We build and service vacuum process equipment, and need our own active gauge for high vacuum on its chambers.
It is to be a Penning cold cathode gauge with built-in electronics and a fieldbus port, 3,000 a year.

1. Read from 1e-8 to 1e-3 mbar.
2. Fit a DN 25 KF port to ISO 2861 (rim 40 mm across, 15° back, recess 26.2 mm) with standard clamps, which reach 9 mm back from the seal face.
3. Stay within 145 x 90 x 80 mm, length along the port's axis, and 600 g.
4. Chambers are baked at 180 °C. Whatever can't stand that must come off without breaking vacuum, with at most two turns of any screw and no loose fasteners.
5. Survive 8 bar absolute inside if a purge valve sticks.
6. Expose no polymer or elastomer to the vacuum. Helium leak rate below 1e-9 mbar·l/s.
7. Surfaces fouled by the discharge must be renewable through the port opening, with hand tools.
8. Take our existing cables: an 8P8C modular plug with 24 V DC (19 to 29 V) and a 0 to 10 V logarithmic signal, and a Profibus DP plug on a 9-way D-sub with 4-40 posts. The bus address is set on the unit. Draw under 4 W.
9. Show power, readiness and bus state by lamps.
10. Bear a 50 N hand load in any direction at the free end.
11. Work indoors at 15 to 45 °C, protected to IP40 with cables fitted.
12. If any part is taken off live, touch current stays below 0.5 mA.

We are an instrument maker with machining, sheet metal and electronics assembly. Our suppliers cover plastics moulding, casting, forging, powder metal, technical ceramics, springs, printing, plating, brazing and welding.

**Design reasoning**

**What the port, the bake and a careless hand ask for**

1. Three load cases size the metal.
   - Pressure: 8 bar absolute inside against 1 bar outside is 0.7 MPa.
   - Heat: 180 °C on whatever stays on the chamber.
   - Hand load: 50 N at the free end. With the case supported at its clamp, 37 mm from that end, and at the magnet housing's wide end at 111 mm, the clamp takes 50 × 111 / 74 = 75 N.

**Three bodies that part in order**

2. The gauge splits into a bakeable cell, a magnet and the electronics. A permanently joined unit would have to bring its plastics and circuits through 180 °C. The magnet is a separate cup, so it can stay on the cell when only the electronics are changed.

3. The gauge board stands across the axis behind the cell. The bus board lies along one side, beside the magnet. A second board behind the first could fit in 145 mm, but it would lengthen the overhang and leave the space beside the magnet empty.

**A flat chamber, to keep the magnets close**

4. The anode ring is 21.6 mm outside and 5 mm wide, with its axis across the chamber.
   - A round chamber does with a 1 mm wall. With the same 2.2 mm clearance beside the ring it is 28 mm outside, so the magnets stand about 29 mm apart. Keeping the magnets' thickness and width in proportion to the gap then takes magnets of about 14 x 27 mm and a barrel of about 74 mm. That more than doubles the magnets' section, and leaves 16 mm of width, of which the bus board and its D-sub alone take 13.7 mm.
   - An oblong tube of 30 x 18 mm brings the magnet faces to 19 mm, and the barrel to 54 mm.

5. Two hard ferrite magnets, 18 x 25 x 9.45 mm, sit in a steel tube yoke of 42 mm with a 2 mm wall, which returns the flux. I estimate about 0.1 T in the ring's middle, still to be tested.

6. The flat walls pay for this in bending. With mid-wall sides a = 28 and b = 16 mm and wall t = 2 mm, the stress is p(a² − ab + b²)/(2t²) = 52 MPa, plus up to 5 MPa of tension. 304L yields at 170 MPa. A 1 mm wall would see over 220 MPa.

**Sealing without rubber**

7. An elastomer seal round the electrode is ruled out, so the feedthrough is alumina, vacuum-brazed to a Kovar sleeve and pin. On heating by 160 K the steel cap outgrows the sleeve's 12 mm rim by about 12 × 11e-6 × 160 = 0.02 mm. A free length of 4.7 mm, 0.5 mm thick, lies between the rim weld and the braze to take that up.

8. Tube, cap and flange are 304L, butt-welded through the wall. Steps 0.4 mm high centre the joints and melt into the weld, so no crevice is left to trap gas.

9. The flange's bore is 25 mm, so that the electrodes pass. The neck round it is 28 mm, the standard's largest tube. That leaves 1.5 mm of wall, on which 8 bar absolute puts only 0.7 × 12.5 / 1.5 = 6 MPa. A wall of 2.5 mm would make the neck 30 mm, and shut out clamps with a bore of 30 mm or less.

**Electrodes that come out through the port**

10. The cathode is a U of 0.8 mm titanium, whose arms spring against the tube. Each is splayed by 0.15 mm, which gives at most 0.15 × 3EI/L³ = 1.4 N, against a part of about 5 g. Two ears stop it on a cone in the flange, and three 4.5 mm holes admit gas. It needs no screw and comes out with tweezers.

11. The anode stem's slit end grips the feedthrough pin with 0.06 mm of interference. A flat tang on the pin lies in the slit and sets the ring's angle. A screw would add a thread that traps gas. A loose ceramic disc, 10 mm across, shades the insulator's 9 mm foot from sputtered metal.

12. A pointed ignition aid on the stem stands 1 mm from the wall, to start the discharge at low pressure.

**Two screws, one and a half turns**

13. The cell ends in a 17 mm tubular socket. An aluminium jaw and block grip it.
    - A threaded ring would take several turns. A set screw would dent the socket's 1.5 mm wall.
    - Two M3 screws at 0.3 N·m pull about 500 N each. At a friction of 0.15 the grip is 0.15 × 2 × 1000 = 300 N.
    - The gap between the halves is 0.7 mm. Wave washers in it, 0.5 mm when flat, push the jaw open when the screws are slackened by 1.5 turns, or 0.75 mm.

14. The case is screwed to the clamp block by two bosses, so hand loads pass into metal and not through the board. Sprung bronze contacts meet the pin and the socket as the electronics slide on.

**High voltage and heat in a closed case**

15. The discharge starts at 2.8 kV. Series resistance of 7.48 MΩ limits a touch to 2800 / 7.48e6 = 0.37 mA. There is no interlock, so the instruction is to unplug first.

16. About 3 W leaves through some 0.04 m² of surface. At 10 W/m²K that is a rise of 7 to 8 K, so the case needs no vents.

**Making 3,000 a year**

- Case, two covers, side insert and magnet housing: injection moulded in PC-ABS V0. This asks for walls of 2 to 3 mm, up to 3.6 mm in the case's barrel, draft of 0.6 to 2° and slides at the snap features.
- Flange, cap, socket, sleeve, pin and stem: turned, with milling where they aren't round. The flange's seal face and recess are cut in one chucking.
- Chamber tube and yoke: sawn from drawn tube. The chamber tube is then stepped at both ends.
- Insulator and disc: pressed and fired alumina, without undercuts. Only the insulator's two braze lands are ground.
- Cathode, ring, ignition aid and contacts: laser-cut, and all but the flat ignition aid formed. The cathode's inner bend radius is 1.6 mm, two thicknesses.
- Clamp block and jaw: milled from flat bar, nickel plated.
- Boards: FR4, assembled in-house.
- Bought: magnets, screws, wave washers, spacers, modular socket, D-sub, two rotary address switches and four lamps.

**Order of assembly**

1. Braze insulator, sleeve and pin. Weld them into the cap with the tang held parallel to the cap's long sides.
2. Weld on socket, tube and flange. Leak-test and clean.
3. Weld ring and ignition aid to the stem. Fit disc and anode through the flange, set the 1 mm gap with a gauge, and push in the cathode.
4. Glue yoke and magnets into their housing, and slide it onto the cell.
5. Fit contacts and clamp to the gauge board. Slide it into the case and screw the block to the bosses.
6. Screw the bus board to the side insert, fit it and plug the five-wire link.
7. Push in the cell, tighten the clamp and calibrate through the open end.
8. Snap on the top cover, then the rear cover.

**Check against the brief**

1. Range: to be tested, with the field.
2. Port: met for flange face, taper and recess, and the 28 mm neck is clear to 9.7 mm.
3. Size: met, 130.5 x 79.6 x 72.5 mm over the D-sub and lamps, of 145 x 90 x 80 mm. Mass: met, 500 g of 600 g.
4. Removal: met, 1.5 turns, and the screws stay in their threads. It needs 85 mm clear behind the gauge. Bake: the bare cell is designed for 200 °C, to be tested.
5. Overpressure: the tube holds by calculation, with 57 MPa against 170 MPa cold and about 120 MPa at 180 °C. The feedthrough and the welds are to be tested, and the port's clamp and seal need the same rating.
6. Materials in vacuum: met, only metal and ceramic. Leak rate: to be tested on every cell.
7. Renewable surfaces: met for cathode, anode and disc. Missed for the tube's narrow sides and the edges of its wide ones, which the cathode leaves bare and which can only be cleaned. The cathode needs side flaps that pass the flange's window and spring out over these surfaces; their shape has to be worked out and tried, and they take some of the ring's 2.2 mm clearance. The model below doesn't have them yet, and this holds up its release. The stem's grip is to be measured.
8. Cables: met. Address: met for 0 to 99 only, and Profibus runs to 125. The tens need a 16-position switch, unless the buyer, still to be asked, never uses the rest. Signal, supply range and the 3 W budget: to be tested. The bus chips' pin assignments must be checked against data sheets before boards are ordered, and the firmware is still to be written.
9. Lamps: met, two on the front and two on the side that has the bus port.
10. Hand load: 75 N at the clamp compares with 1000 N of screw pull, but the hold of the case's bosses is still to be worked out. Twist: missed. 50 N across a front corner, 54 mm off the axis, gives 2.7 N·m, and the grip holds 300 N × 8.5 mm = 2.55 N·m. The clamp screws need 0.4 N·m, for 3.4 N·m of hold, and their threads must be checked for that. A push toward the rear also loads the rear cover's catches with 25 N. To be tested.
11. Temperature and IP40: to be tested. Each clamp screw's head leaves about 0.5 mm all round in its well in the rear cover, so nearly 1 mm if it sits to one side. That is little reserve against a 1 mm wire. The case's bore narrows toward the head, as the magnet housing does, and is 48 − 47.5 = 0.5 mm wider all along, so the gap beside the housing is at most 0.5 mm wherever it sits. The rear cover's saddle, though, faces the flange's 47 mm shoulder, with up to 48 − 47 = 1 mm on one side. The shoulder must grow to 47.5 mm, which halves this. A straight bore would leave about 0.9 mm between head and barrel, and over 1 mm if the housing sat to one side. Round the socket a 26 mm collar on the head comes within about 0.2 mm of the housing's end. Without it about 1.3 mm would be open there, and lead past the socket into the case.
12. Touch current: 0.37 mA by calculation, to be tested.

One further point is open: the top cover's catches can't be released from outside, so it goes on only after calibration, and bars a new one once electrodes are renewed. It needs catches that release, unless the buyer can do without recalibration. Nothing here is costed.

design.py (build123d, millimetres) builds the pieces and their assembly, and ends with product, the parts list, where each made piece names the folder of its shop programs. Its other words: bodies: what moves as one, the first standing still; joins: how the copies of a body hold; joints: a tree, each at 0 in the pose drawn; after: joints that move first; holds_by: the pair that keeps a setting, or hand, or load; stops: copies that meet at the end of a range; order: each copy with the way it comes from, and how far; show: about six seconds of the product at work; stands: false if it is held, hung or bolted down; mounted: what a wall, door or bench holds; comes_out: pulls right out; bends: pressed aside as the other moves; yearly: how many are made in a year; spec: the ratings, loads, sizes and flows of such a product; harnesses: wires and cables with their ends, holds and runs, cut to length. Part 1 of 2:

FILE: design.py
from math import copysign, cos, radians, sin, tan

from build123d import *


# Housing: x runs from the top cover to the flange, z from the rear cover to the front
DRAFT, RIB_DRAFT, PLAY = 1, 0.6, 0.1
WALL, DECK_T, RIB_T, EDGE_R = 2, 2.6, 1.3, 0.8
TOP_T, REAR_T, BRIM, BRIM_R, LIP_H = 3, 2.5, 2, 1.2, 2
CASE_L, CASE_W, FRONT_Z, DEPTH, DECK_Z, AXIS_Z = 114, 74, 71, 72.5, 34, 32.5
HEAD_L, HEAD_R, HEAD_DRAFT, COLLAR_D = 45, 130, 1.5, 26
BARREL_X, BARREL_D, BARREL_BORE = 50, 54, 48
GROOVES, GROOVE_PITCH, GROOVE_W, GROOVE_DEEP = 15, 10.5, 1.2, 0.7
LAMP_X, LAMP_Y, LAMP_HOLE = 18, 24, 5.2
INSERT_L, INSERT_Z, LAP = 90.5, 26, 2
END_SLOT_Y, END_SLOT_Z, SLOT_W, SLOT_H = 28.7, 25, 6.5, 2
BARB, BARB_W, BARB_L = 0.85, 6.2, 1.7  # snap barbs
TAB_W, TAB_T, TAB_L, CATCH = 11, 1.7, 14, 12  # snap tabs of both covers
TOP_TABS_Z, REAR_TAB_Y = (28, 60), 14
GUIDE_Z, GUIDE_W, FORK_Y, FORK_H = 57, 2.4, 20, 3  # slots for the gauge board
LIP_END, STOP_RIB = 108, 1.8  # the rear cover's lips end at two ribs
KEEPER_X, KEEPER_L = 64, 48  # rib behind the side insert
WELL_D, WELL_BORE, WELL_Z = 8.8, 6.4, 12.5  # wells that take the clamp screws' heads
RAIL_Y, SOCKET_PLAY, FUNNEL, FUNNEL_L = 14, 0.3, 2, 2.8  # rails and funnel that lead the cell to the clamp
TONGUE_T, TONGUE_H = 1, 1.1  # the side insert's foot in the rear cover

# Cell: heights are measured from the flange's face
LENGTH = 130.5
KF_D, KF_RIM, KF_TAPER, KF_RECESS, KF_DEEP = 40, 3, 15, 26.2, 2.5  # DN 25 KF, ISO 2861
# The neck is as thick as the standard's largest tube
NECK_D, NECK_TOP, NECK_R, CONE_D, SHOULDER_D, CONE_TOP, BREAK = 28, 10.5, 0.8, 36, 47, 16, 0.3
FLANGE_H, BORE_D, BORE_DEEP, BORE_LEAD, WINDOW_W, WINDOW_R = 19.5, 25, 16.5, 2, 22.6, 2.3
TUBE_W, TUBE_H, TUBE_WALL, TUBE_R, TUBE_AT, TUBE_L = 30, 18, 2, 3, 22, 36
STEP_W, STEP_H, FIT = 0.8, 0.4, 0.05  # steps that centre the tube's butt joints and melt in the weld
CAP_T, CAP_H, CAP_BORE, CAP_LEAD, SPIGOT_H = 3, 22, 11, 1, 2
SOCKET_D, SOCKET_BORE, SOCKET_L, SOCKET_LEAD, SOCKET_NOSE = 17, 14, 18.4, 0.8, 1.4
SLEEVE_RIM, RIM_T, SLEEVE_D, SLEEVE_BORE, SLEEVE_L = 12, 0.8, 8.5, 7.5, 8
INSULATOR_D, INSULATOR_FOOT, SHANK_D, INSULATOR_L, BRAZE_L, BRAZE_GAP = 9, 3, 6.8, 20, 2.5, 0.05
PIN_D, PIN_LAND, PIN_PILOT, PIN_TIP, PIN_OUTSIDE, PIN_POINT = 3.5, 3.06, 2.97, 2, 7, 0.5
TANG_L, PILOT_L, GRIP_L, GRIP_D, GRIP_MOUTH, SLIT, SLIT_L = 3.5, 3.5, 2, 3, 3.3, 0.8, 14.5
DISC_D, DISC_BORE, DISC_T, DISC_LEAD = 10, 3.3, 1.5, 0.4
STEM_D, STEM_JAWS, STEM_STEP, STEM_TIP, STEM_TIP_L, STEM_HOLE = 4.5, 4, 7.5, 1.5, 1, 6.5
RING_BORE, RING_T, RING_W, RING_AT = 20, 0.8, 5, 33.5
RING_SLIT = 8.6  # degrees
AID_D, AID_T, AID_ROOT, AID_TIP, WING_GAP = 7, 0.5, 6, 0.6, 1  # the gap is set with a gauge at fitting
CATHODE_T, CATHODE_W, CATHODE_L, CATHODE_R, EAR_W, EAR_D = 0.8, 18, 30, 1.6, 8, 24.6
GAS_HOLE, GAS_GRID, SPLAY, BASE_PLAY = 4.5, (7.5, 0, 3, 1), 0.15, 0.2
TOE_L, TOE_IN = 5, 15  # the cathode's tips turn in by so many degrees
GAP = TUBE_H - 2 * TUBE_WALL
TUBE = (TUBE_W, TUBE_H, TUBE_R)
TUBE_SEAT = (TUBE_W - 2 * STEP_W, TUBE_H - 2 * STEP_W, TUBE_R - STEP_W)
TUBE_END = (TUBE_SEAT[0] - FIT, TUBE_SEAT[1] - FIT, TUBE_SEAT[2])
CAP_AT = TUBE_AT + TUBE_L
CAP_TOP = CAP_AT + CAP_H
INSULATOR_AT = CAP_TOP - SLEEVE_L - INSULATOR_FOOT
PIN_INSIDE = TANG_L + PILOT_L + GRIP_L + DISC_T
PIN_L = PIN_INSIDE + INSULATOR_L + PIN_OUTSIDE
PIN_INNER = [(PIN_PILOT - 2 * PIN_POINT, 0), (PIN_PILOT, PIN_POINT), (PIN_PILOT, TANG_L + PILOT_L - PIN_POINT),
             (PIN_LAND, TANG_L + PILOT_L), (PIN_LAND, PIN_INSIDE + BRAZE_L)]  # (diameter, from that end)
PIN_OUTER = [(PIN_TIP - 2 * PIN_POINT, 0), (PIN_TIP, 2 * PIN_POINT), (PIN_TIP, PIN_OUTSIDE)]
STEM_AT = RING_AT + RING_BORE / 2 + RING_T
STEM_L = INSULATOR_AT - DISC_T - STEM_AT
CATHODE_AT = BORE_DEEP - BORE_LEAD + (BORE_D - EAR_D) / 2 - CATHODE_T
KNEE_Y = (GAP - CATHODE_T) / 2 + SPLAY
CATHODE_ARM = [(KNEE_Y - SPLAY - BASE_PLAY, CATHODE_T / 2), (KNEE_Y, CATHODE_L),
               (KNEE_Y - TOE_L * sin(radians(TOE_IN)), CATHODE_L + TOE_L * cos(radians(TOE_IN)))]
TAPER_ROOT = KF_RIM + (KF_D - NECK_D) / 2 * tan(radians(KF_TAPER))

# Magnet assembly
CUP_D, CUP_L, CUP_WALL, CUP_LEAD = 47.5, 65, 2.1, 0.8
YOKE_D, YOKE_WALL, MAGNET_L, MAGNET_W, MAGNET_GAP, MAGNET_LEAD = 42, 2, 25, 18, 19, 1
CUP_RIB, RIB_KNEE, FINGER_L = 1.9, 13.5, 5
CUP_END = LENGTH - FLANGE_H - CUP_L

# Gauge board and clamp: u across (toward -y), v toward the front, from the cell's axis
BOARD_X, BOARD_T, BOARD_W, BOARD_NOTCH = 31, 1.6, 67, (24.5, 16)
CLAMP_L, CLAMP_H, CLAMP_T, CLAMP_GAP, CLAMP_PITCH, CLAMP_THREAD = 31, 18, 6.5, 0.7, 25, 9
BLOCK_L, LUG_H, LUG_Y, LUG_BACK, LUG_HOLE = 42, 7, 18.5, 3, 2.8  # the block's lugs
PILLAR_D, PILLAR_PILOT, PILLAR_BORE, PILLAR_STEP = 5.2, 2.2, 3, 8.5  # the case's bosses over these lugs
MOUNTS, SPACER_D, SPACER_L, RELIEF_W, RELIEF_V = [(-7.5, 14.3), (7.5, 14.3)], 6, 1.5, 5, 9.5
LEAF_T, LEAF_W, LEAF_R, CHEEK_U, CHEEK_H, FOOT_W = 0.2, 3, 0.5, 2.2, 1.3, 2.4
LEAF_TAIL, TAIL_L, TAIL_HOLE = 0.7, 2.6, 0.9
HAIRPIN = [(2.7, -7.7), (1.2, -7.7), (0, -3.8), (0.7, -2.7)]  # (from the knee, from the board)
ANODE_KNEE, EARTH_KNEE, ANODE_LIFT, EARTH_V = PIN_TIP / 2 - 0.5, SOCKET_D / 2 - 0.4, 0.8, 13
ANODE_PATH = [(ANODE_KNEE + v, z) for v, z in [(HAIRPIN[0][0], -ANODE_LIFT), *HAIRPIN]]
EARTH_PATH = [(EARTH_KNEE + v, z) for v, z in [(HAIRPIN[0][0], 0), *HAIRPIN]]
M3, M3_CORE, M3_CLEAR, WASHER_D, WASHER_T = 3, 2.5, 3.4, 7, 0.5

# Modular socket, FCC 68 8P8C; its holes are (across, back from the mouth, diameter)
JACK_W, JACK_H, JACK_L, JACK_Y, JACK_Z = 15.8, 13.3, 18.6, 36.2, 26
PLUG_W, PLUG_H, PLUG_DEEP, PLUG_FLOOR, PLUG_PITCH = 11.9, 7, 14, 3.6, 1.02
JACK_PINS = [(1.27 * (k - 3.5), 14.5 + 2.54 * (k % 2), 0.9) for k in range(8)]
JACK_PEGS = [(side * 5.715, 8.15, 3.25) for side in (-1, 1)]
JACK_TAGS = [(side * 7.77, 5.1, 1.6) for side in (-1, 1)]

# Lamps
LED_D, LED_H, LED_RIM, LED_PITCH, LED_LEAD, LED_HOLE, LED_BEND, LED_PROUD = 5, 8.6, 5.8, 2.54, 0.5, 0.9, 3.8, 1.5
LED_Z = FRONT_Z + LED_PROUD - LED_H
LED_V = LED_Z - LED_BEND - AXIS_Z

# Bus board, parallel to the side insert: places are (x, z)
BUS_Y = 28.5  # its parts' side
BUS_OUTLINE = [(4, 3.5), (108, 3.5), (108, 30.5), (35, 30.5), (35, 15.5), (4, 15.5)]
BUS_SCREWS, BUS_POST = [(33.8, 7.5), (51.7, 22.2), (89.3, 8), (89.3, 22.2)], (11.5, 13.2)
BUS_HOLE, BOSS_D, PILOT = 2.5, 4.6, 1.8
BUS_LAMPS, BUS_LED_LIFT = [(20.5, 11.5), (27.5, 11.5)], 1
SWITCHES, SWITCH_WINDOW = [(41.1, 14), (48.9, 14)], (15.5, 7)
SWITCH_W, SWITCH_H, ROTOR_D, ROTOR_H = 7.3, 5.5, 3.8, 2
DSUB_AT, DSUB_POSTS, DSUB_H = (70.5, 17.3), 25, 6.1  # D-sub 9 socket, IEC 60807-3, posts 4-40 UNC
DSUB_FLANGE, DSUB_SHELL, DSUB_NOSE, DSUB_SHEET = (30.8, 12.5), (16.3, 7.9), 6, 0.5
DSUB_PINS = [(2.77 * (k - (n - 1) / 2), v, 1) for n, v in ((5, -1.42), (4, 1.42)) for k in range(n)]
DSUB_LOCKS = [(side * DSUB_POSTS / 2, 0, 3.2) for side in (-1, 1)]

UP = (Align.CENTER, Align.CENTER, Align.MIN)
DOWN = (Align.CENTER, Align.CENTER, Align.MAX)
SIDES = (-1, 1)


def across(x):
    """The plane across the cell's axis at x, looking toward the top cover."""
    return Plane((x, 0, AXIS_Z), x_dir=(0, -1, 0), z_dir=(-1, 0, 0))


def cell_at(height):
    return across(LENGTH - height).location


def on_bus(x, z, lift=0):
    return Plane((x, BUS_Y + lift, z), x_dir=(1, 0, 0), z_dir=(0, 1, 0)).location


def wall_y(z, inset=0):
    """Half the width of the drafted case at height z."""
    return CASE_W / 2 - (z - REAR_T) * tan(radians(DRAFT)) - inset


def case_section(z0, z1, inset=0):
    return [(-wall_y(z0, inset), z0), (wall_y(z0, inset), z0), (wall_y(z1, inset), z1), (-wall_y(z1, inset), z1)]


def wall_strip(z0, z1, inset, thick):
    """Section of a strip that leans with the +y wall."""
    return [(wall_y(z0, inset + thick), z0), (wall_y(z0, inset), z0), (wall_y(z1, inset), z1), (wall_y(z1, inset + thick), z1)]


def arch(d):
    """A half circle over the cell's axis whose legs open toward the rear."""
    with BuildSketch(mode=Mode.PRIVATE) as sketch:
        y, z = d / 2 * cos(radians(2)), AXIS_Z + d / 2 * sin(radians(2))
        foot = y + 5 * tan(radians(2))
        with BuildLine():
            Polyline((-y, z), (-foot, z - 5), (foot, z - 5), (y, z))
            ThreePointArc((y, z), (0, AXIS_Z + d / 2), (-y, z))
        make_face()
    return sketch.sketch


def dee(width, height, radius):
    """The D of a D-sub, its wide side toward -y."""
    with BuildSketch(mode=Mode.PRIVATE) as sketch:
        Trapezoid(width + 2 * radius * (1 / tan(radians(40)) - 1), height, 80)
        fillet(sketch.vertices(), radius)
    return sketch.sketch


def core_pin(d, depth):
    """A moulded hole, which narrows from d at its mouth."""
    return Solid.make_cone(d / 2, d / 2 - depth * tan(radians(RIB_DRAFT)), depth)


def legs(holes):
    """Solder legs under a bought part, for the board's holes."""
    with BuildPart(mode=Mode.PRIVATE) as piece:
        for x, y, d in holes:
            with Locations((x, y)):
                Cylinder(d / 2 - PLAY, TAIL_L, align=DOWN)
    return piece.part


# ---- Housing ----

def case_body():
    """Head, spine and ribbed barrel, before they are hollowed."""
    with BuildPart(mode=Mode.PRIVATE) as body:
        with BuildSketch(Plane.YZ.offset(TOP_T)):
            Polygon(*case_section(REAR_T, FRONT_Z), align=None)
        extrude(amount=HEAD_L)
        add(head_curve(0), mode=Mode.INTERSECT)
        with BuildSketch(Plane.YZ.offset(TOP_T)):
            Polygon(*case_section(REAR_T, DECK_Z), align=None)
        extrude(amount=CASE_L - TOP_T)
        fillet([e for e in body.edges() if e.center().Z > DECK_Z + 1 and e.center().X > TOP_T + 1], EDGE_R)
        fillet(body.edges().group_by(Axis.X)[-1].sort_by(Axis.Z)[1:], EDGE_R)
        with BuildSketch(Plane.YZ.offset(BARREL_X)):
            with Locations((0, AXIS_Z)):
                Circle(BARREL_D / 2)
            angles = [radians(GROOVE_PITCH * (k - GROOVES // 2)) for k in range(GROOVES)]
            with Locations([(BARREL_D / 2 * sin(a), AXIS_Z + BARREL_D / 2 * cos(a) - GROOVE_DEEP) for a in angles]):
                Polygon((-GROOVE_W / 2, 0), (GROOVE_W / 2, 0), (GROOVE_W, 4), (-GROOVE_W, 4), align=None, mode=Mode.SUBTRACT)
            Rectangle(CASE_W, 2 * AXIS_Z, mode=Mode.SUBTRACT)
        extrude(amount=CASE_L - BARREL_X)
        with BuildSketch(Plane.YZ.offset(HEAD_L - WALL / 2)):  # collar that closes the gap to the magnet housing's end
            with Locations((0, AXIS_Z)):
                Circle(COLLAR_D / 2)
        extrude(amount=CUP_END - HEAD_L + WALL / 2)
        with BuildSketch(Plane.XZ):  # draft on the barrel's free end and on the collar
            Polygon((BARREL_X, DECK_Z), (BARREL_X + 1, FRONT_Z), (CUP_END - 5 * PLAY, FRONT_Z), (CUP_END - PLAY, DECK_Z), align=None)
        extrude(amount=CASE_W, both=True, mode=Mode.SUBTRACT)
    return body.part


def head_curve(inset):
    """The cone that gives the head its bowed underside."""
    slope = tan(radians(HEAD_DRAFT))
    foot = HEAD_R - inset + DECK_Z * slope
    return Solid.make_cone(foot, foot - DEPTH * slope, DEPTH, Plane((HEAD_L - HEAD_R, 0, 0), x_dir=(-1, 0, 0)))


def insert_outline(gap):
    """The side insert seen along y, with a gap all round."""
    low = JACK_Z - JACK_W / 2 - 2 * PLAY
    step, lean = BOARD_X + 3 * PLAY, INSERT_Z * tan(radians(RIB_DRAFT))
    return [(TOP_T - gap, REAR_T - gap), (INSERT_L + lean + gap, REAR_T - gap), (INSERT_L + gap, INSERT_Z + gap),
            (step - gap, INSERT_Z + gap), (step - gap, low + gap), (TOP_T - gap, low + gap)]


def make_case():
    ceiling, under_deck = FRONT_Z - WALL, DECK_Z - DECK_T
    with BuildPart() as case:
        # Room in the head and the spine
        with BuildPart(mode=Mode.PRIVATE) as room:
            with BuildSketch(Plane.YZ.offset(TOP_T + CATCH)) as section:
                Polygon(*case_section(0, ceiling, WALL), align=None)
            extrude(amount=HEAD_L)
            add(head_curve(WALL), mode=Mode.INTERSECT)
            fillet([e for e in room.edges() if e.center().X > BOARD_X and e.center().Z > 1], EDGE_R)
            extrude(section.sketch, amount=-TOP_T - CATCH, taper=-RIB_DRAFT)
            with BuildSketch(Plane.YZ.offset(TOP_T + CATCH)):
                Polygon(*case_section(0, under_deck, WALL), align=None)
            extrude(amount=CASE_L)
        add(case_body())
        add(room.part, mode=Mode.SUBTRACT)
        # Barrel bore, which narrows with the magnet housing, and the way for the cell's socket into the head
        for x in (CUP_END, CUP_END + 2 * CUP_L):
            with BuildSketch(Plane.YZ.offset(x)):
                add(arch(BARREL_BORE + 2 * (x - CUP_END - CUP_L) * tan(radians(RIB_DRAFT))))
        loft(ruled=True, mode=Mode.SUBTRACT)
        with BuildSketch(Plane.YZ.offset(BOARD_X)):
            add(arch(SOCKET_D + 2 * SOCKET_PLAY))
        extrude(amount=CASE_L, mode=Mode.SUBTRACT)
        for x, play in ((CUP_END - FUNNEL_L, SOCKET_PLAY), (CUP_END, SOCKET_PLAY + FUNNEL)):
            with BuildSketch(Plane.YZ.offset(x)):
                add(arch(SOCKET_D + 2 * play))
        loft(ruled=True, mode=Mode.SUBTRACT)
        # Two bosses for the clamp block, each tied to the bowed wall
        with BuildPart():
            with BuildSketch(Plane.XY.offset(BLOCK_Z)):
                with Locations(PILLARS):
                    Rectangle(2 * PILLAR_D, RIB_T - 2 * PLAY, align=(Align.MIN, Align.CENTER))
            extrude(amount=ceiling - BLOCK_Z, taper=-RIB_DRAFT)
            add(head_curve(WALL / 2), mode=Mode.INTERSECT)
            with Locations([(x, y, BLOCK_Z) for x, y in PILLARS]):
                Cone(PILLAR_D / 2, PILLAR_D / 2 + (ceiling - BLOCK_Z) * tan(radians(RIB_DRAFT)), ceiling - BLOCK_Z, align=UP)
                add([core_pin(PILLAR_PILOT, ceiling - BLOCK_Z), core_pin(PILLAR_BORE, PILLAR_STEP)], mode=Mode.SUBTRACT)
        # Openings for the side insert, the modular socket and the lamps
        with BuildSketch(Plane.XZ.offset(-BUS_Y)):
            Polygon(*insert_outline(PLAY), align=None)
            with Locations((BOARD_X - JACK_H / 2, JACK_Z)):
                Trapezoid(JACK_H + 6 * PLAY, JACK_W + 4 * PLAY, 90 - RIB_DRAFT)
        extrude(amount=-CASE_W, mode=Mode.SUBTRACT)
        with Locations([(LAMP_X, side * LAMP_Y, FRONT_Z) for side in SIDES]):
            Hole(LAMP_HOLE / 2, 2 * WALL)
        # Guides for the gauge board, keeper for the side insert and stops for the rear cover
        with BuildSketch(Plane.XY.offset(ceiling)):
            with Locations((BOARD_X + BOARD_T / 2, 0)), GridLocations(2 * (BOARD_T + PLAY), 2 * wall_y(ceiling, WALL) - GUIDE_W + 1.2, 2, 2):
                Rectangle(BOARD_T, GUIDE_W + 1.2)
        extrude(amount=GUIDE_Z - ceiling, taper=RIB_DRAFT)
        with BuildSketch(Plane.XY.offset(under_deck)):
            with Locations((KEEPER_X, wall_y(under_deck, WALL + RIB_T + 2 * PLAY))):
                Rectangle(KEEPER_L, RIB_T, align=(Align.CENTER, Align.MAX))
        extrude(amount=INSERT_Z - 1 - under_deck, taper=RIB_DRAFT)
        with BuildSketch(Plane.XY.offset(under_deck)):
            with Locations([(LIP_END - 2 * PLAY + STOP_RIB / 2, side * wall_y(under_deck, WALL)) for side in SIDES]):
                Rectangle(STOP_RIB, GUIDE_W)
        extrude(amount=REAR_T - under_deck, taper=RIB_DRAFT)
        # Barbs for the top cover, and hooks for the rear cover's end wall
        with BuildPart():
            for z in TOP_TABS_Z:
                x, y = TOP_T + CATCH, wall_y(z, WALL)
                with BuildSketch(Plane.XY.offset(z)):
                    Polygon((x, y + 0.3), (x - BARB_L, y + 0.3), (x - 0.4, y - BARB), (x, y - BARB), align=None)
                extrude(amount=BARB_W / 2, both=True)
            x, z = CASE_L - WALL - PLAY, END_SLOT_Z - PLAY
            with BuildSketch(Plane.XZ.offset(-END_SLOT_Y)):
                Polygon((x, under_deck), (x - WALL, under_deck), (x - RIB_T, z - BARB_L), (x, z - BARB_L),
                        (x + BARB, z - 0.4), (x + BARB, z), (x, z), align=None)
            extrude(amount=BARB_W / 2, both=True)
            mirror(about=Plane.XZ)
    return case.part


def make_top_cover():
    inset = WALL + PLAY
    with BuildPart() as cover:
        with BuildSketch(Plane.YZ) as plate:
            Polygon(*case_section(REAR_T, DEPTH, -BRIM), align=None)
            fillet(plate.vertices().group_by(Axis.Y)[-1], BRIM)
        extrude(amount=TOP_T)
        fillet([e for e in cover.edges() - cover.edges().filter_by(Axis.X) if e.center().Z > REAR_T + 1], BRIM_R)
        # Lip under the front wall
        with Locations((TOP_T, 0, FRONT_Z - inset)):
            Box(LIP_H, 2 * LAMP_Y, RIB_T, align=(Align.MIN, Align.CENTER, Align.MAX))
        # Snap tabs, barbs for the rear cover and ribs that back the lamps
        with BuildPart():
            for z in TOP_TABS_Z:
                with BuildSketch(Plane.YZ.offset(TOP_T)):
                    Polygon(*wall_strip(z - TAB_W / 2, z + TAB_W / 2, inset, TAB_T), align=None)
                extrude(amount=TAB_L, taper=RIB_DRAFT)
                with Locations((TOP_T + CATCH + PLAY - SLOT_H / 2, 0, z)):
                    Box(SLOT_H, CASE_W, SLOT_W, mode=Mode.SUBTRACT)
            z = REAR_T + CATCH
            with BuildSketch(Plane.XZ.offset(-REAR_TAB_Y)):
                Polygon((TOP_T, z), (TOP_T, z - BARB_L), (TOP_T + BARB, z - 0.4), (TOP_T + BARB, z), align=None)
            extrude(amount=BARB_W / 2, both=True)
            with BuildSketch(Plane.YZ.offset(TOP_T)):
                with Locations((LAMP_Y, LED_Z)):
                    Rectangle(TAB_T, TAB_W, align=(Align.CENTER, Align.MAX))
            extrude(amount=LAMP_X - TOP_T, taper=RIB_DRAFT)
            mirror(about=Plane.XZ)
    return cover.part


def make_rear_cover():
    inset, top = WALL + PLAY, DECK_Z - DECK_T - 2 * PLAY
    with BuildPart() as cover:
        with BuildSketch() as plate:
            Rectangle(CASE_L, CASE_W + 2 * BRIM, align=(Align.MIN, Align.CENTER))
            fillet(plate.vertices().group_by(Axis.X)[0], BRIM)
        extrude(amount=REAR_T)
        fillet([e for e in cover.edges() - cover.edges().filter_by(Axis.Z) if e.center().X < CASE_L - 1], BRIM_R)
        # End wall with the saddle for the cell and two snap windows
        with BuildPart():
            with BuildSketch(Plane.XZ):
                Polygon((CASE_L - WALL - 0.3, REAR_T), (CASE_L, REAR_T), (CASE_L, top), (CASE_L - WALL + PLAY, top), align=None)
            extrude(amount=CASE_W / 2, both=True)
            with BuildSketch(Plane.YZ):
                Polygon(*case_section(REAR_T, top, inset + PLAY), align=None)
                with Locations((0, AXIS_Z)):
                    Circle(BARREL_BORE / 2, mode=Mode.SUBTRACT)
                with Locations([(side * END_SLOT_Y, END_SLOT_Z - SLOT_H / 2) for side in SIDES]):
                    Rectangle(SLOT_W, SLOT_H, mode=Mode.SUBTRACT)
            extrude(amount=CASE_L, mode=Mode.INTERSECT)
        # Two rails that carry the magnet housing up to the saddle
        with BuildPart():
            with BuildSketch(Plane.XY.offset(REAR_T)):
                with Locations([(CUP_END, side * RAIL_Y) for side in SIDES]):
                    Rectangle(CASE_L - 1 - CUP_END, RIB_T + 2 * PLAY, align=(Align.MIN, Align.CENTER))
            extrude(amount=TAB_L, taper=RIB_DRAFT)
            with Locations(across(CASE_L - WALL - 0.3)):
                Cone(BARREL_BORE / 2, BARREL_BORE / 2 - CASE_L * tan(radians(RIB_DRAFT)), CASE_L, align=UP, mode=Mode.SUBTRACT)
                Cylinder(BARREL_BORE / 2, WALL, align=DOWN, mode=Mode.SUBTRACT)
        # Groove for the side insert's foot
        with Locations((TOP_T + WALL, wall_y(REAR_T + LIP_H, inset + FIT), REAR_T)):
            Box(INSERT_L - TOP_T - WALL, TONGUE_T + 2 * PLAY, TONGUE_H + PLAY, align=(Align.MIN, Align.MIN, Align.MAX), mode=Mode.SUBTRACT)
        # Lips, snap tabs, forks for the gauge board and wells to the clamp screws
        with BuildPart():
            for start, end in ((TOP_T + WALL, BOARD_X - WALL), (CLAMP_X, LIP_END)):
                with Locations((start, wall_y(REAR_T + LIP_H, inset + FIT), REAR_T)):
                    Box(end - start, TAB_T, LIP_H, align=(Align.MIN, Align.MAX, Align.MIN))
            with BuildSketch(Plane.XY.offset(REAR_T)):
                with Locations((TOP_T + FIT + TAB_T / 2, REAR_TAB_Y)):
                    Rectangle(TAB_T, TAB_W)
            extrude(amount=TAB_L, taper=RIB_DRAFT)
            with Locations((TOP_T, REAR_TAB_Y, REAR_T + CATCH + PLAY - SLOT_H / 2)):
                Box(4 * TAB_T, SLOT_W, SLOT_H, mode=Mode.SUBTRACT)
            with Locations((BOARD_X + BOARD_T / 2, FORK_Y, REAR_T)), GridLocations(BOARD_T + TAB_T + 4 * PLAY, 0, 2, 1):
                Box(TAB_T, SLOT_W, FORK_H, align=UP)
            with BuildSketch(Plane.XY.offset(REAR_T)):
                with Locations(WELLS[1]):
                    Circle(WELL_D / 2)
            extrude(amount=WELL_Z - REAR_T, taper=RIB_DRAFT)
            mirror(about=Plane.XZ)
        with Locations(WELLS):
            Cone(WELL_BORE / 2 + WELL_Z * tan(radians(RIB_DRAFT)), WELL_BORE / 2, WELL_Z, align=UP, mode=Mode.SUBTRACT)
    return cover.part


def make_side_insert():
    with BuildPart() as insert:
        with BuildSketch(Plane.XZ):
            Polygon(*insert_outline(0), align=None)
        extrude(amount=-CASE_W)
        with BuildSketch(Plane.YZ):
            Polygon(*wall_strip(0, DECK_Z, 0, WALL + PLAY), align=None)
        extrude(amount=CASE_L, mode=Mode.INTERSECT)
        # Tongue behind the case's wall
        with BuildPart():
            x0, z0 = BUS_OUTLINE[3][0], REAR_T + LIP_H + 0.5
            with BuildSketch(Plane.XZ):
                Polygon((x0, INSERT_Z - RIB_T), (INSERT_L - RIB_T, INSERT_Z - RIB_T), (INSERT_L - RIB_T, z0),
                        (INSERT_L + LAP, z0), (INSERT_L + LAP, INSERT_Z + LAP), (x0, INSERT_Z + LAP), align=None)
            extrude(amount=-CASE_W)
            with BuildSketch(Plane.YZ):
                Polygon(*wall_strip(0, DECK_Z, WALL + PLAY, RIB_T), align=None)
            extrude(amount=CASE_L, mode=Mode.INTERSECT)
        # Foot in the rear cover's groove
        with BuildSketch(Plane.YZ.offset(TOP_T + WALL + 0.5)):
            Polygon(*wall_strip(REAR_T - TONGUE_H, REAR_T, WALL + PLAY - TONGUE_T, TONGUE_T), align=None)
        extrude(amount=INSERT_L - TOP_T - WALL - 1)
        # Bosses for the bus board, and one behind its link header
        boss_h = wall_y(REAR_T, WALL) - BUS_Y
        with BuildPart():
            with Locations([on_bus(*at) for at in (*BUS_SCREWS, BUS_POST)]):
                Cone(BOSS_D / 2, BOSS_D / 2 + PLAY, boss_h, align=UP)
            with BuildSketch(Plane.YZ):
                Polygon(*case_section(0, DECK_Z, WALL + PLAY), align=None)
            extrude(amount=CASE_L, mode=Mode.INTERSECT)
        with Locations([on_bus(*at) for at in (*BUS_SCREWS, BUS_POST)]):
            add(core_pin(PILOT, boss_h - 0.5), mode=Mode.SUBTRACT)
        # Openings for lamps, address switches and D-sub
        with BuildSketch(Plane(on_bus(0, 0))):
            with Locations([(x, -z) for x, z in BUS_LAMPS]):
                Circle(LAMP_HOLE / 2)
            with Locations(((SWITCHES[0][0] + SWITCHES[1][0]) / 2, -SWITCHES[0][1])):
                SlotOverall(*SWITCH_WINDOW)
            with Locations((DSUB_AT[0], -DSUB_AT[1])):
                add(dee(19, 10.5, 2.5))
                SlotCenterToCenter(DSUB_POSTS, 5.8)
        extrude(amount=CASE_W, mode=Mode.SUBTRACT)
    return insert.part


# ---- Measuring cell ----

def make_flange():
    with BuildPart() as flange:
        with BuildSketch(Plane.XZ) as section:
            Polygon((KF_RECESS / 2, 0), (KF_D / 2, 0), (KF_D / 2, KF_RIM), (NECK_D / 2, TAPER_ROOT), (NECK_D / 2, NECK_TOP),
                    (CONE_D / 2, NECK_TOP), (SHOULDER_D / 2, CONE_TOP), (SHOULDER_D / 2, FLANGE_H), (0, FLANGE_H),
                    (0, BORE_DEEP), (BORE_D / 2, BORE_DEEP), (BORE_D / 2, KF_DEEP), (KF_RECESS / 2, KF_DEEP), align=None)
            fillet([v for v in section.vertices() if abs(v.X - NECK_D / 2) < FIT], NECK_R)
            chamfer([v for v in section.vertices() if abs(v.X - KF_D / 2) < FIT], BREAK)
            # The cone at the bore's floor leads the cathode in and stops its ears
            chamfer(section.vertices().sort_by_distance((BORE_D / 2, BORE_DEEP))[0], BORE_LEAD)
        revolve(axis=Axis.Z)
        # Weld collar for the chamber tube and window for the electrodes
        with BuildSketch(Plane.XY.offset(FLANGE_H)):
            RectangleRounded(*TUBE)
        extrude(amount=TUBE_AT + STEP_H - FLANGE_H)
        with BuildSketch(Plane.XY.offset(TUBE_AT)):
            RectangleRounded(*TUBE_SEAT)
        with BuildSketch(Plane.XY.offset(BORE_DEEP - BORE_LEAD)):
            RectangleRounded(WINDOW_W, GAP, WINDOW_R)
        extrude(amount=FLANGE_H, mode=Mode.SUBTRACT)
    return flange.part


def make_chamber_tube():
    with BuildPart() as tube:
        with BuildSketch():
            RectangleRounded(*TUBE_END)
        extrude(amount=TUBE_L)
        with BuildSketch(Plane.XY.offset(STEP_H)):
            RectangleRounded(*TUBE)
        extrude(amount=TUBE_L - 2 * STEP_H)
        with BuildSketch():
            RectangleRounded(TUBE_W - 2 * TUBE_WALL, GAP, TUBE_R - TUBE_WALL)
        extrude(amount=TUBE_L, mode=Mode.SUBTRACT)
    return tube.part


def make_cell_cap():
    with BuildPart() as cap:
        with BuildSketch(Plane.XY.offset(-STEP_H)):
            RectangleRounded(*TUBE)
        extrude(amount=CAP_T + STEP_H)
        with BuildSketch():
            RectangleRounded(*TUBE_SEAT)
        extrude(amount=-STEP_H, mode=Mode.SUBTRACT)
        Cylinder(SOCKET_D / 2, CAP_H - SPIGOT_H, align=UP)
        Cylinder((SOCKET_BORE - FIT) / 2, CAP_H, align=UP)
        with Locations((0, 0, CAP_H)):
            CounterBoreHole(CAP_BORE / 2, SLEEVE_RIM / 2, RIM_T)
        Cone(CAP_BORE / 2 + CAP_LEAD, CAP_BORE / 2, CAP_LEAD, align=UP, mode=Mode.SUBTRACT)
    return cap.part


def make_cell_socket():
    with BuildPart() as socket:
        Cylinder(SOCKET_D / 2, SOCKET_L - SOCKET_NOSE, align=UP)
        with Locations((0, 0, SOCKET_L)):
            Cone(SOCKET_D / 2, SOCKET_D / 2 - SOCKET_LEAD, SOCKET_NOSE, align=DOWN)
        Hole(SOCKET_BORE / 2)
    return socket.part


def make_sealing_sleeve():
    """Between the welded rim and the brazed end its thin wall stands free, and takes up the cap's growth."""
    with BuildPart() as sleeve:
        Cylinder((SLEEVE_RIM - FIT) / 2, RIM_T, align=UP)
        Cylinder(SLEEVE_D / 2, SLEEVE_L, align=UP)
        Hole(SLEEVE_BORE / 2)
    return sleeve.part


def make_insulator(stock=0):
    """stock: what is left on the two braze lands for grinding."""
    with BuildPart() as insulator:
        Cylinder(INSULATOR_D / 2, INSULATOR_FOOT, align=UP)
        Cylinder(SLEEVE_BORE / 2 - BRAZE_GAP + stock, INSULATOR_FOOT + BRAZE_L, align=UP)
        Cylinder(SHANK_D / 2, INSULATOR_L, align=UP)
        rims = insulator.edges().sort_by(Axis.Z)
        chamfer([rims[0], rims[-1]], BREAK)
        with Locations((0, 0, INSULATOR_L)):
            CounterBoreHole(PIN_LAND / 2 + BRAZE_GAP - stock, PIN_D / 2 + PLAY, INSULATOR_L - BRAZE_L)
    return insulator.part


def make_feedthrough_pin():
    """Its shoulder rests in the insulator for brazing; its flat tang keys the anode by the stem's slit."""
    corners = [(0, 0), *PIN_INNER, (PIN_D, PIN_INNER[-1][1]), (PIN_D, PIN_L - PIN_OUTSIDE),
               *[(d, PIN_L - z) for d, z in reversed(PIN_OUTER)], (0, PIN_L)]
    with BuildPart() as pin:
        with BuildSketch(Plane.XZ):
            Polygon(*[(d / 2, z) for d, z in corners], align=None)
        revolve(axis=Axis.Z)
        with GridLocations(0, PIN_D + SLIT - FIT, 1, 2):
            Box(PIN_D, PIN_D, TANG_L, align=UP, mode=Mode.SUBTRACT)
    return pin.part


def make_ceramic_disc():
    with BuildPart() as disc:
        Cylinder(DISC_D / 2, DISC_T, align=UP)
        Hole(DISC_BORE / 2)
        chamfer(disc.edges().filter_by(GeomType.CIRCLE).sort_by(SortBy.RADIUS)[:2], DISC_LEAD)
    return disc.part


def make_anode_stem():
    with BuildPart() as stem:
        Cylinder(STEM_TIP / 2, STEM_TIP_L, align=DOWN)
        Cylinder(STEM_D / 2, STEM_STEP, align=UP)
        Cylinder(STEM_JAWS / 2, STEM_L, align=UP)
        with Locations((0, 0, STEM_L)):  # two jaws that spring onto the feedthrough pin
            CounterSinkHole(GRIP_D / 2, GRIP_MOUTH / 2, STEM_HOLE, 90)
            Box(STEM_D, SLIT, SLIT_L, align=DOWN, mode=Mode.SUBTRACT)
    return stem.part


def make_anode_ring():
    with BuildPart() as ring:
        with BuildSketch(Plane.XZ.rotated((0, 0, 90 + RING_SLIT / 2))):
            with Locations(((RING_BORE + RING_T) / 2, 0)):
                Rectangle(RING_T, RING_W)
        revolve(axis=Axis.Z, revolution_arc=360 - RING_SLIT)
    return ring.part


def make_ignition_aid():
    reach = GAP / 2 - WING_GAP
    with BuildPart() as aid:
        with BuildSketch():
            Polygon((-AID_ROOT / 2, 0), (AID_ROOT / 2, 0), (AID_TIP / 2, reach), (-AID_TIP / 2, reach), align=None)
            mirror(about=Plane.XZ)
            Circle(AID_D / 2)
            Circle(STEM_JAWS / 2 + FIT, mode=Mode.SUBTRACT)
        extrude(amount=AID_T)
    return aid.part


def cathode_base(span):
    """The cathode's strip over a span, with the ears that stop it in the flange, and the gas holes."""
    with BuildSketch(mode=Mode.PRIVATE) as base:
        Circle(EAR_D / 2)
        Rectangle(EAR_D + 1, EAR_W, mode=Mode.INTERSECT)
        Rectangle(CATHODE_W, span)
        with GridLocations(*GAS_GRID):
            Circle(GAS_HOLE / 2, mode=Mode.SUBTRACT)
    return base.sketch


def make_cathode():
    """Its arms are splayed, so that they spring against the chamber tube; their tips turn in to find the window."""
    with BuildPart() as cathode:
        with BuildSketch(Plane.YZ):
            with BuildLine():
                FilletPolyline(*[(-y, z) for y, z in reversed(CATHODE_ARM)], *CATHODE_ARM, radius=CATHODE_R + CATHODE_T / 2)
            trace(line_width=CATHODE_T)
            Rectangle(EAR_W, GAP, mode=Mode.SUBTRACT)
        extrude(amount=CATHODE_W / 2, both=True)
        extrude(cathode_base(EAR_W), amount=CATHODE_T)
    return cathode.part


# ---- Magnet assembly ----

def make_magnet_housing():
    slope, bore = tan(radians(RIB_DRAFT)), CUP_D / 2 - CUP_WALL
    with BuildPart() as cup:
        Cone(CUP_D / 2, CUP_D / 2 - CUP_L * slope, CUP_L, align=UP)
        fillet(cup.edges().sort_by(Axis.Z)[-1], EDGE_R)
        Cone(bore, bore - (CUP_L - CUP_WALL) * tan(radians(DRAFT)), CUP_L - CUP_WALL, align=UP, mode=Mode.SUBTRACT)
        fillet(cup.edges().filter_by(GeomType.CIRCLE).filter_by_position(Axis.Z, 1, CUP_L - CUP_WALL / 2), EDGE_R)
        chamfer(cup.edges().group_by(Axis.Z)[0].sort_by(SortBy.RADIUS)[-1], CUP_LEAD)
        # Ribs key the cup on the tube and stop yoke and magnets; their fingers centre the yoke and flank the magnets
        floor, stop, yoke = CUP_L - CUP_WALL, RING_AT + MAGNET_L / 2 - FLANGE_H, YOKE_D / 2 - YOKE_WALL - PLAY
        with BuildPart():
            with BuildSketch(Plane.XY.offset(floor)):
                knee = Vector(MAGNET_W / 2 + PLAY + CUP_RIB / 2 - (floor - stop) * slope, RIB_KNEE)
                with BuildLine():
                    FilletPolyline((knee.X, TUBE_H / 2), knee, knee.normalized() * (bore + 0.5), radius=CUP_RIB)
                trace(line_width=CUP_RIB)
                mirror(about=Plane.YZ)
            extrude(amount=stop - FINGER_L - floor, taper=RIB_DRAFT)
            with BuildSketch(Plane.XZ):
                Polygon((yoke - stop * slope, 0), (CUP_D, 0), (CUP_D, stop), (yoke, stop), align=None)
            revolve(axis=Axis.Z, mode=Mode.SUBTRACT)
            with BuildSketch(Plane.XY.offset(floor)):
                with Locations((0, bore + 0.5)):
                    Rectangle(CUP_RIB, 6, align=(Align.CENTER, Align.MAX))
            extrude(amount=stop - floor, taper=RIB_DRAFT)
            mirror(about=Plane.XZ)
        Hole(SOCKET_D / 2 + SOCKET_PLAY)
    return cup.part


def make_yoke():
    with BuildPart() as yoke:
        Cylinder(YOKE_D / 2, MAGNET_L, align=UP)
        Hole(YOKE_D / 2 - YOKE_WALL)
    return yoke.part


def make_magnet():
    """Magnetised through its thickness; unlike poles face each other across the tube."""
    with BuildPart() as magnet:
        with BuildSketch() as section:
            Circle(YOKE_D / 2 - YOKE_WALL - FIT)
            with Locations((0, MAGNET_GAP / 2)):
                Rectangle(MAGNET_W, YOKE_D, align=(Align.CENTER, Align.MIN), mode=Mode.INTERSECT)
            fillet(section.vertices(), EDGE_R)
        extrude(amount=MAGNET_L)
        with BuildSketch(Plane.YZ):
            with Locations((MAGNET_GAP / 2, 0), (MAGNET_GAP / 2, MAGNET_L)):
                RegularPolygon(MAGNET_LEAD, 4)
        extrude(amount=MAGNET_W, both=True, mode=Mode.SUBTRACT)
    return magnet.part


# ---- Clamp and contacts ----

def clamp_half(length, hole):
    """A bar with half the seat for the cell's socket, a lead-in, and two holes across it."""
    with BuildPart(mode=Mode.PRIVATE) as half:
        with BuildSketch():
            with Locations((0, (CLAMP_GAP + CLAMP_H) / 2)):
                Rectangle(length, CLAMP_H)
        extrude(amount=-CLAMP_T)
        with Locations(Location((0, 0, -CLAMP_T), (180, 0, 0))):
            CounterSinkHole(SOCKET_D / 2, SOCKET_D / 2 + SOCKET_LEAD, counter_sink_angle=90)
        with Locations(CLAMP_HOLES):
            Hole(hole / 2)
    return half.part


def make_clamp_block():
    with BuildPart() as block:
        add(clamp_half(BLOCK_L, M3_CORE))
        with Locations(CLAMP_HOLES):
            Hole(M3 / 2, CLAMP_THREAD)
        with Locations(MOUNTS):
            Hole(M3 / 2)
        with Locations([Location((side * LUG_Y, 0, -LUG_BACK), (90, 0, 0)) for side in SIDES]):
            Hole(LUG_HOLE / 2)
        with BuildSketch():  # room for the earth spring, and under the lugs
            SlotCenterToCenter(2 * RELIEF_V, RELIEF_W, rotation=90)
            with GridLocations(2 * CLAMP_L, 0, 2, 1):
                Rectangle(CLAMP_L, CLAMP_GAP + 2 * (CLAMP_H - LUG_H))
        extrude(amount=-CLAMP_T, mode=Mode.SUBTRACT)
    return block.part


def make_clamp_jaw():
    return clamp_half(CLAMP_L, M3_CLEAR)


def leaf(path, tails_v):
    """A hairpin contact, drawn unloaded: the cell presses its knee aside. Two cheeks seat it on the board, each with a solder tail."""
    v, z = path[0]
    end = tails_v + copysign(FOOT_W / 2, tails_v - v)
    with BuildPart(mode=Mode.PRIVATE) as spring:
        with BuildSketch():
            with BuildLine():
                FilletPolyline((-CHEEK_U, end), (-CHEEK_U, v), (CHEEK_U, v), (CHEEK_U, end), radius=LEAF_R + LEAF_T / 2)
            trace(line_width=LEAF_T)
        extrude(amount=TAIL_L, both=True)
        with BuildSketch(Plane.YZ):
            for width, top, height in ((4 * FOOT_W, z, CHEEK_H), (FOOT_W, 0, CHEEK_H), (LEAF_TAIL, TAIL_L, TAIL_L)):
                with Locations((tails_v, top - height / 2)):
                    Rectangle(width, height)
        extrude(amount=LEAF_W, both=True, mode=Mode.INTERSECT)
        with BuildSketch(Plane.YZ):
            with BuildLine():
                FilletPolyline(*path, radius=LEAF_R + LEAF_T / 2)
            trace(line_width=LEAF_T)
        extrude(amount=LEAF_W / 2, both=True)
    return spring.part


def make_anode_contact():
    return leaf(ANODE_PATH, 0)


def make_earth_spring():
    return leaf(EARTH_PATH, EARTH_V)


# ---- Boards ----

def make_gauge_board():
    u, v0, v1 = BOARD_W / 2, REAR_T + 2 * PLAY - AXIS_Z, FRONT_Z - WALL - 2 * PLAY - AXIS_Z
    notch_u, notch_v = -BOARD_NOTCH[0], BOARD_NOTCH[1] - AXIS_Z
    holes = [(side * CHEEK_U, v, TAIL_HOLE) for side in SIDES for v in (0, EARTH_V)] + [(*at, M3 + 2 * PLAY) for at in MOUNTS]
    holes += [(back - JACK_Y, JACK_Z - AXIS_Z - side, d) for side, back, d in JACK_PINS + JACK_PEGS + JACK_TAGS]
    holes += [(side * LAMP_Y + leg * LED_PITCH / 2, LED_V, LED_HOLE) for side in SIDES for leg in SIDES]
    with BuildPart() as board:
        with BuildSketch() as outline:
            Polygon((notch_u, v0), (u, v0), (u, v1), (-u, v1), (-u, notch_v), (notch_u, notch_v), align=None)
            fillet(outline.vertices(), 1)
            for x, y, d in holes:
                with Locations((x, y)):
                    Circle(d / 2, mode=Mode.SUBTRACT)
        extrude(amount=BOARD_T)
    return board.part


def make_bus_board():
    patterns = [(BUS_SCREWS, [(0, 0, BUS_HOLE)]), ([DSUB_AT], DSUB_PINS + DSUB_LOCKS),
                (BUS_LAMPS, [(leg * LED_PITCH / 2, 0, LED_HOLE) for leg in SIDES])]
    with BuildPart() as board:
        with BuildSketch() as outline:
            Polygon(*[(x, -z) for x, z in reversed(BUS_OUTLINE)], align=None)
            fillet(outline.vertices(), 1)
            for places, holes in patterns:
                for dx, dy, d in holes:
                    with Locations([(x + dx, dy - z) for x, z in places]):
                        Circle(d / 2, mode=Mode.SUBTRACT)
        extrude(amount=BOARD_T)
    return board.part


# ---- Bought parts ----

def make_lamp(drop, reach=0):
    """A 5 mm LED whose leads run down by drop, and then sideways by reach."""
    with BuildPart() as lamp:
        Cylinder(LED_D / 2, LED_H, align=UP)
        fillet(lamp.edges().sort_by(Axis.Z)[-1], 2)
        Cylinder(LED_RIM / 2, 1, align=UP)
        with GridLocations(LED_PITCH, 0, 2, 1):
            Box(LED_LEAD, LED_LEAD, drop + LED_LEAD / 2, align=DOWN)
            if reach:
                with Locations((0, reach / 2, -drop)):
                    Box(LED_LEAD, reach, LED_LEAD)
    return lamp.part


def plug_way():
    """The mouth for an 8P8C plug and its latch."""
    with BuildSketch(Plane.XZ, mode=Mode.PRIVATE) as mouth:
        for width, floor in ((PLUG_W, PLUG_FLOOR), (6.3, 2), (4.1, 0.7)):
            with Locations((0, floor)):
                Rectangle(width, PLUG_FLOOR + PLUG_H - floor, align=(Align.CENTER, Align.MIN))
    return mouth.sketch


def make_jack_screen():
    with BuildPart() as screen:
        with Locations((0, JACK_L / 2)):
            Box(JACK_W, JACK_L, JACK_H, align=UP)
            Box(JACK_W - 0.6, JACK_L - 0.6, JACK_H - 0.3, align=UP, mode=Mode.SUBTRACT)
        extrude(plug_way(), amount=-PLUG_DEEP, mode=Mode.SUBTRACT)
        with BuildSketch(Plane.XZ):  # notches beside the two tabs that meet the plug's screen
            with Locations((0, PLUG_FLOOR + PLUG_H / 2)), GridLocations(PLUG_W, 3.6, 2, 2):
                Rectangle(1.6, 0.6)
        extrude(amount=-1, mode=Mode.SUBTRACT)
        add(legs(JACK_TAGS))
    return screen.part


def make_jack_body():
    with BuildPart() as body:
        with Locations((0, JACK_L / 2)):
            Box(JACK_W - 0.6, JACK_L - 0.6, JACK_H - 0.3, align=UP)
        extrude(plug_way(), amount=-PLUG_DEEP, mode=Mode.SUBTRACT)
        add(make_jack_contacts(), mode=Mode.SUBTRACT)
        add(legs(JACK_PINS + JACK_PEGS))
    return body.part


def make_jack_contacts():
    roof = PLUG_FLOOR + PLUG_H
    with BuildPart(mode=Mode.PRIVATE) as comb:
        with BuildSketch([Plane.YZ.offset(PLUG_PITCH * (k - 3.5)) for k in range(8)]):
            Polygon((1.5, roof), (1.5, roof - 0.4), (PLUG_DEEP, roof - 4), (PLUG_DEEP, roof - 3.6), align=None)
        extrude(amount=0.22, both=True)
        with Locations((0, PLUG_DEEP + 1, roof - 3.8)):  # its eight wires on one carrier
            Box(PLUG_W + 1, 2, 0.8)
    return comb.part


def make_dsub_shell():
    with BuildPart() as shell:
        with BuildSketch(Plane.XY.offset(DSUB_H)):
            RectangleRounded(*DSUB_FLANGE, 1)
        extrude(amount=-2 * DSUB_SHEET)
        with BuildSketch(Plane.XY.offset(DSUB_H)):
            add(dee(*DSUB_SHELL, 2.5))
            with GridLocations(DSUB_POSTS, 0, 2, 1):
                RegularPolygon(4.75 / 2, 6, major_radius=False)
        extrude(amount=DSUB_NOSE)
        extrude(dsub_core(), amount=DSUB_H + DSUB_NOSE, mode=Mode.SUBTRACT)
        with GridLocations(DSUB_POSTS, 0, 2, 1):
            Cylinder(2.2, DSUB_H, align=UP)
            with Locations((0, 0, DSUB_H + DSUB_NOSE)):
                CounterSinkHole(2.85 / 2, 1.8, 5, 90)
        add(legs(DSUB_LOCKS))
    return shell.part


def dsub_core():
    return dee(*(size - 2 * DSUB_SHEET for size in DSUB_SHELL), 2.5 - DSUB_SHEET)


def make_dsub_insert():
    with BuildPart() as insert:
        extrude(dsub_core(), amount=DSUB_H + DSUB_NOSE)
        with Locations([(x, y, DSUB_H + DSUB_NOSE) for x, y, _ in DSUB_PINS]):
            CounterSinkHole(0.55, 0.8, DSUB_NOSE, 90)
        add(legs(DSUB_PINS))
    return insert.part


def make_switch_body():
    with BuildPart() as body:
        Box(SWITCH_W, SWITCH_W, SWITCH_H, align=UP)
        with Locations((0, 0, SWITCH_H)):
            Hole(ROTOR_D / 2 + FIT, ROTOR_H)
            with PolarLocations(2.9, 10):  # a tick for each position
                Box(0.8, 0.3, 0.4, mode=Mode.SUBTRACT)
    return body.part


def make_switch_rotor():
    with BuildPart() as rotor:
        Cylinder(ROTOR_D / 2, ROTOR_H, align=DOWN)
        Box(2.6, 0.6, 1.6, mode=Mode.SUBTRACT)
    return rotor.part


def make_washer(d, thickness):
    """A spacer, or a wave washer pressed flat."""
    with BuildPart() as washer:
        Cylinder(d / 2, thickness, align=UP)
        Hole(M3 / 2 + PLAY)
    return washer.part


def make_screw(d, length, head_d, head_h, point):
    """Pan head with a cross recess."""
    with BuildPart() as screw:
        Cylinder(head_d / 2, head_h, align=UP)
        fillet(screw.edges().sort_by(Axis.Z)[-1], head_h / 2)
        Cylinder(d / 2, length, align=DOWN)
        chamfer(screw.edges().sort_by(Axis.Z)[0], point)
        with Locations((0, 0, head_h)), PolarLocations(0, 2, 0, 180):
            Box(d, d / 5, head_h, mode=Mode.SUBTRACT)
    return screw.part

BOARD = across(BOARD_X + BOARD_T).location
CLAMP = BOARD * Pos(0, 0, -SPACER_L)
CLAMP_X = BOARD_X + BOARD_T + SPACER_L + CLAMP_T / 2
CLAMP_HOLES = [Location((side * CLAMP_PITCH / 2, CLAMP_GAP / 2, -CLAMP_T / 2), (90, 0, 0)) for side in SIDES]
WELLS = [(CLAMP_X, side * CLAMP_PITCH / 2) for side in SIDES]
PILLARS = [(CLAMP_X - CLAMP_T / 2 + LUG_BACK, side * LUG_Y) for side in SIDES]
JAW_Z, BLOCK_Z = (AXIS_Z + side * (CLAMP_GAP / 2 + CLAMP_H) for side in SIDES)
JACK = Plane((BOARD_X, JACK_Y, JACK_Z), x_dir=(0, 0, -1), z_dir=(-1, 0, 0)).location

if __name__ == "__main__":
    magnet, switch_body, switch_rotor = make_magnet(), make_switch_body(), make_switch_rotor()
    front_lamp, bus_lamp = make_lamp(LED_BEND, BOARD_X - LAMP_X + TAIL_L), make_lamp(BUS_LED_LIFT + TAIL_L)
    clamp_screw, block_screw = make_screw(M3, 25, 5.6, 2.4, 0.35), make_screw(M3, 10, 5.6, 2.4, 0.35)
    board_screw, case_screw = make_screw(2.2, 6.5, 4.2, 1.8, 0.8), make_screw(2.5, 22, 4.8, 2.1, 1)
    wave_washer, spacer = make_washer(WASHER_D, WASHER_T), make_washer(SPACER_D, SPACER_L)
    assembly = Compound(children=[
        Location() * make_case(),  # Case-1
        Location() * make_top_cover(),  # Top cover-1
        Location() * make_rear_cover(),  # Rear cover-1
        Location() * make_side_insert(),  # Side insert-1
        cell_at(0) * make_flange(),  # Flange-1
        cell_at(TUBE_AT) * make_chamber_tube(),  # Chamber tube-1
        cell_at(CAP_AT) * make_cell_cap(),  # Cell cap-1
        cell_at(CAP_TOP - SPIGOT_H) * make_cell_socket(),  # Cell socket-1
        cell_at(CAP_TOP) * Rot(180, 0, 0) * make_sealing_sleeve(),  # Sealing sleeve-1
        cell_at(INSULATOR_AT) * make_insulator(),  # Insulator-1
        cell_at(INSULATOR_AT - PIN_INSIDE) * make_feedthrough_pin(),  # Feedthrough pin-1
        cell_at(INSULATOR_AT - DISC_T) * make_ceramic_disc(),  # Ceramic disc-1
        cell_at(STEM_AT) * make_anode_stem(),  # Anode stem-1
        cell_at(RING_AT) * Rot(90, 0, 0) * make_anode_ring(),  # Anode ring-1
        cell_at(STEM_AT + STEM_STEP) * make_ignition_aid(),  # Ignition aid-1
        cell_at(CATHODE_AT) * make_cathode(),  # Cathode-1
        cell_at(FLANGE_H) * make_magnet_housing(),  # Magnet housing-1
        cell_at(RING_AT - MAGNET_L / 2) * make_yoke(),  # Yoke-1
        *[cell_at(RING_AT - MAGNET_L / 2) * Rot(0, 0, turn) * magnet for turn in (0, 180)],  # Magnet
        BOARD * make_gauge_board(),  # Gauge board-1
        CLAMP * make_clamp_block(),  # Clamp block-1
        CLAMP * Rot(0, 0, 180) * make_clamp_jaw(),  # Clamp jaw-1
        BOARD * make_anode_contact(),  # Anode contact-1
        BOARD * make_earth_spring(),  # Earth spring-1
        *[BOARD * Pos(u, v, BOARD_T) * wave_washer for u, v in MOUNTS],  # Wave washer
        *[BOARD * Pos(u, v, BOARD_T + WASHER_T) * block_screw for u, v in MOUNTS],  # Block screw
        *[Location((x, y, JAW_Z), (180, 0, 0)) * clamp_screw for x, y in WELLS],  # Clamp screw
        *[Location((x, y, AXIS_Z - CLAMP_GAP / 2)) * wave_washer for x, y in WELLS],  # Jaw washer
        *[CLAMP * Pos(u, v) * spacer for u, v in MOUNTS],  # Spacer
        *[Location((x, y, BLOCK_Z - LUG_H), (180, 0, 0)) * case_screw for x, y in PILLARS],  # Case screw
        JACK * make_jack_screen(),  # Modular socket screen-1
        JACK * make_jack_body(),  # Modular socket-1
        JACK * make_jack_contacts(),  # Modular socket contacts-1
        Location((LAMP_X, -LAMP_Y, LED_Z), (0, 0, -90)) * front_lamp,  # Power LED-1
        Location((LAMP_X, LAMP_Y, LED_Z), (0, 0, -90)) * front_lamp,  # Ready LED-1
        on_bus(0, 0, -BOARD_T) * make_bus_board(),  # Bus board-1
        on_bus(*DSUB_AT) * make_dsub_shell(),  # D-sub shell-1
        on_bus(*DSUB_AT) * make_dsub_insert(),  # D-sub socket-1
        *[on_bus(*at) * switch_body for at in SWITCHES],  # Address switch
        *[on_bus(*at, SWITCH_H) * switch_rotor for at in SWITCHES],  # Switch rotor
        *[on_bus(*at, BUS_LED_LIFT) * bus_lamp for at in BUS_LAMPS],  # Bus LED
        *[on_bus(*at, -BOARD_T) * Rot(180, 0, 0) * board_screw for at in BUS_SCREWS],  # Board screw
    ])

TO_TOP, TO_FLANGE, TO_REAR, TO_SIDE, TO_MIDDLE = [-1, 0, 0], [1, 0, 0], [0, 0, -1], [0, 1, 0], [0, -1, 0]
BLACK, STEEL = ("PC-ABS V0", "#222226 plastic"), ("stainless steel 304L", "stainless steel")
JACK_UNIT = "RJ45 socket 8P8C (FCC 68), screened, right-angle, for a board"
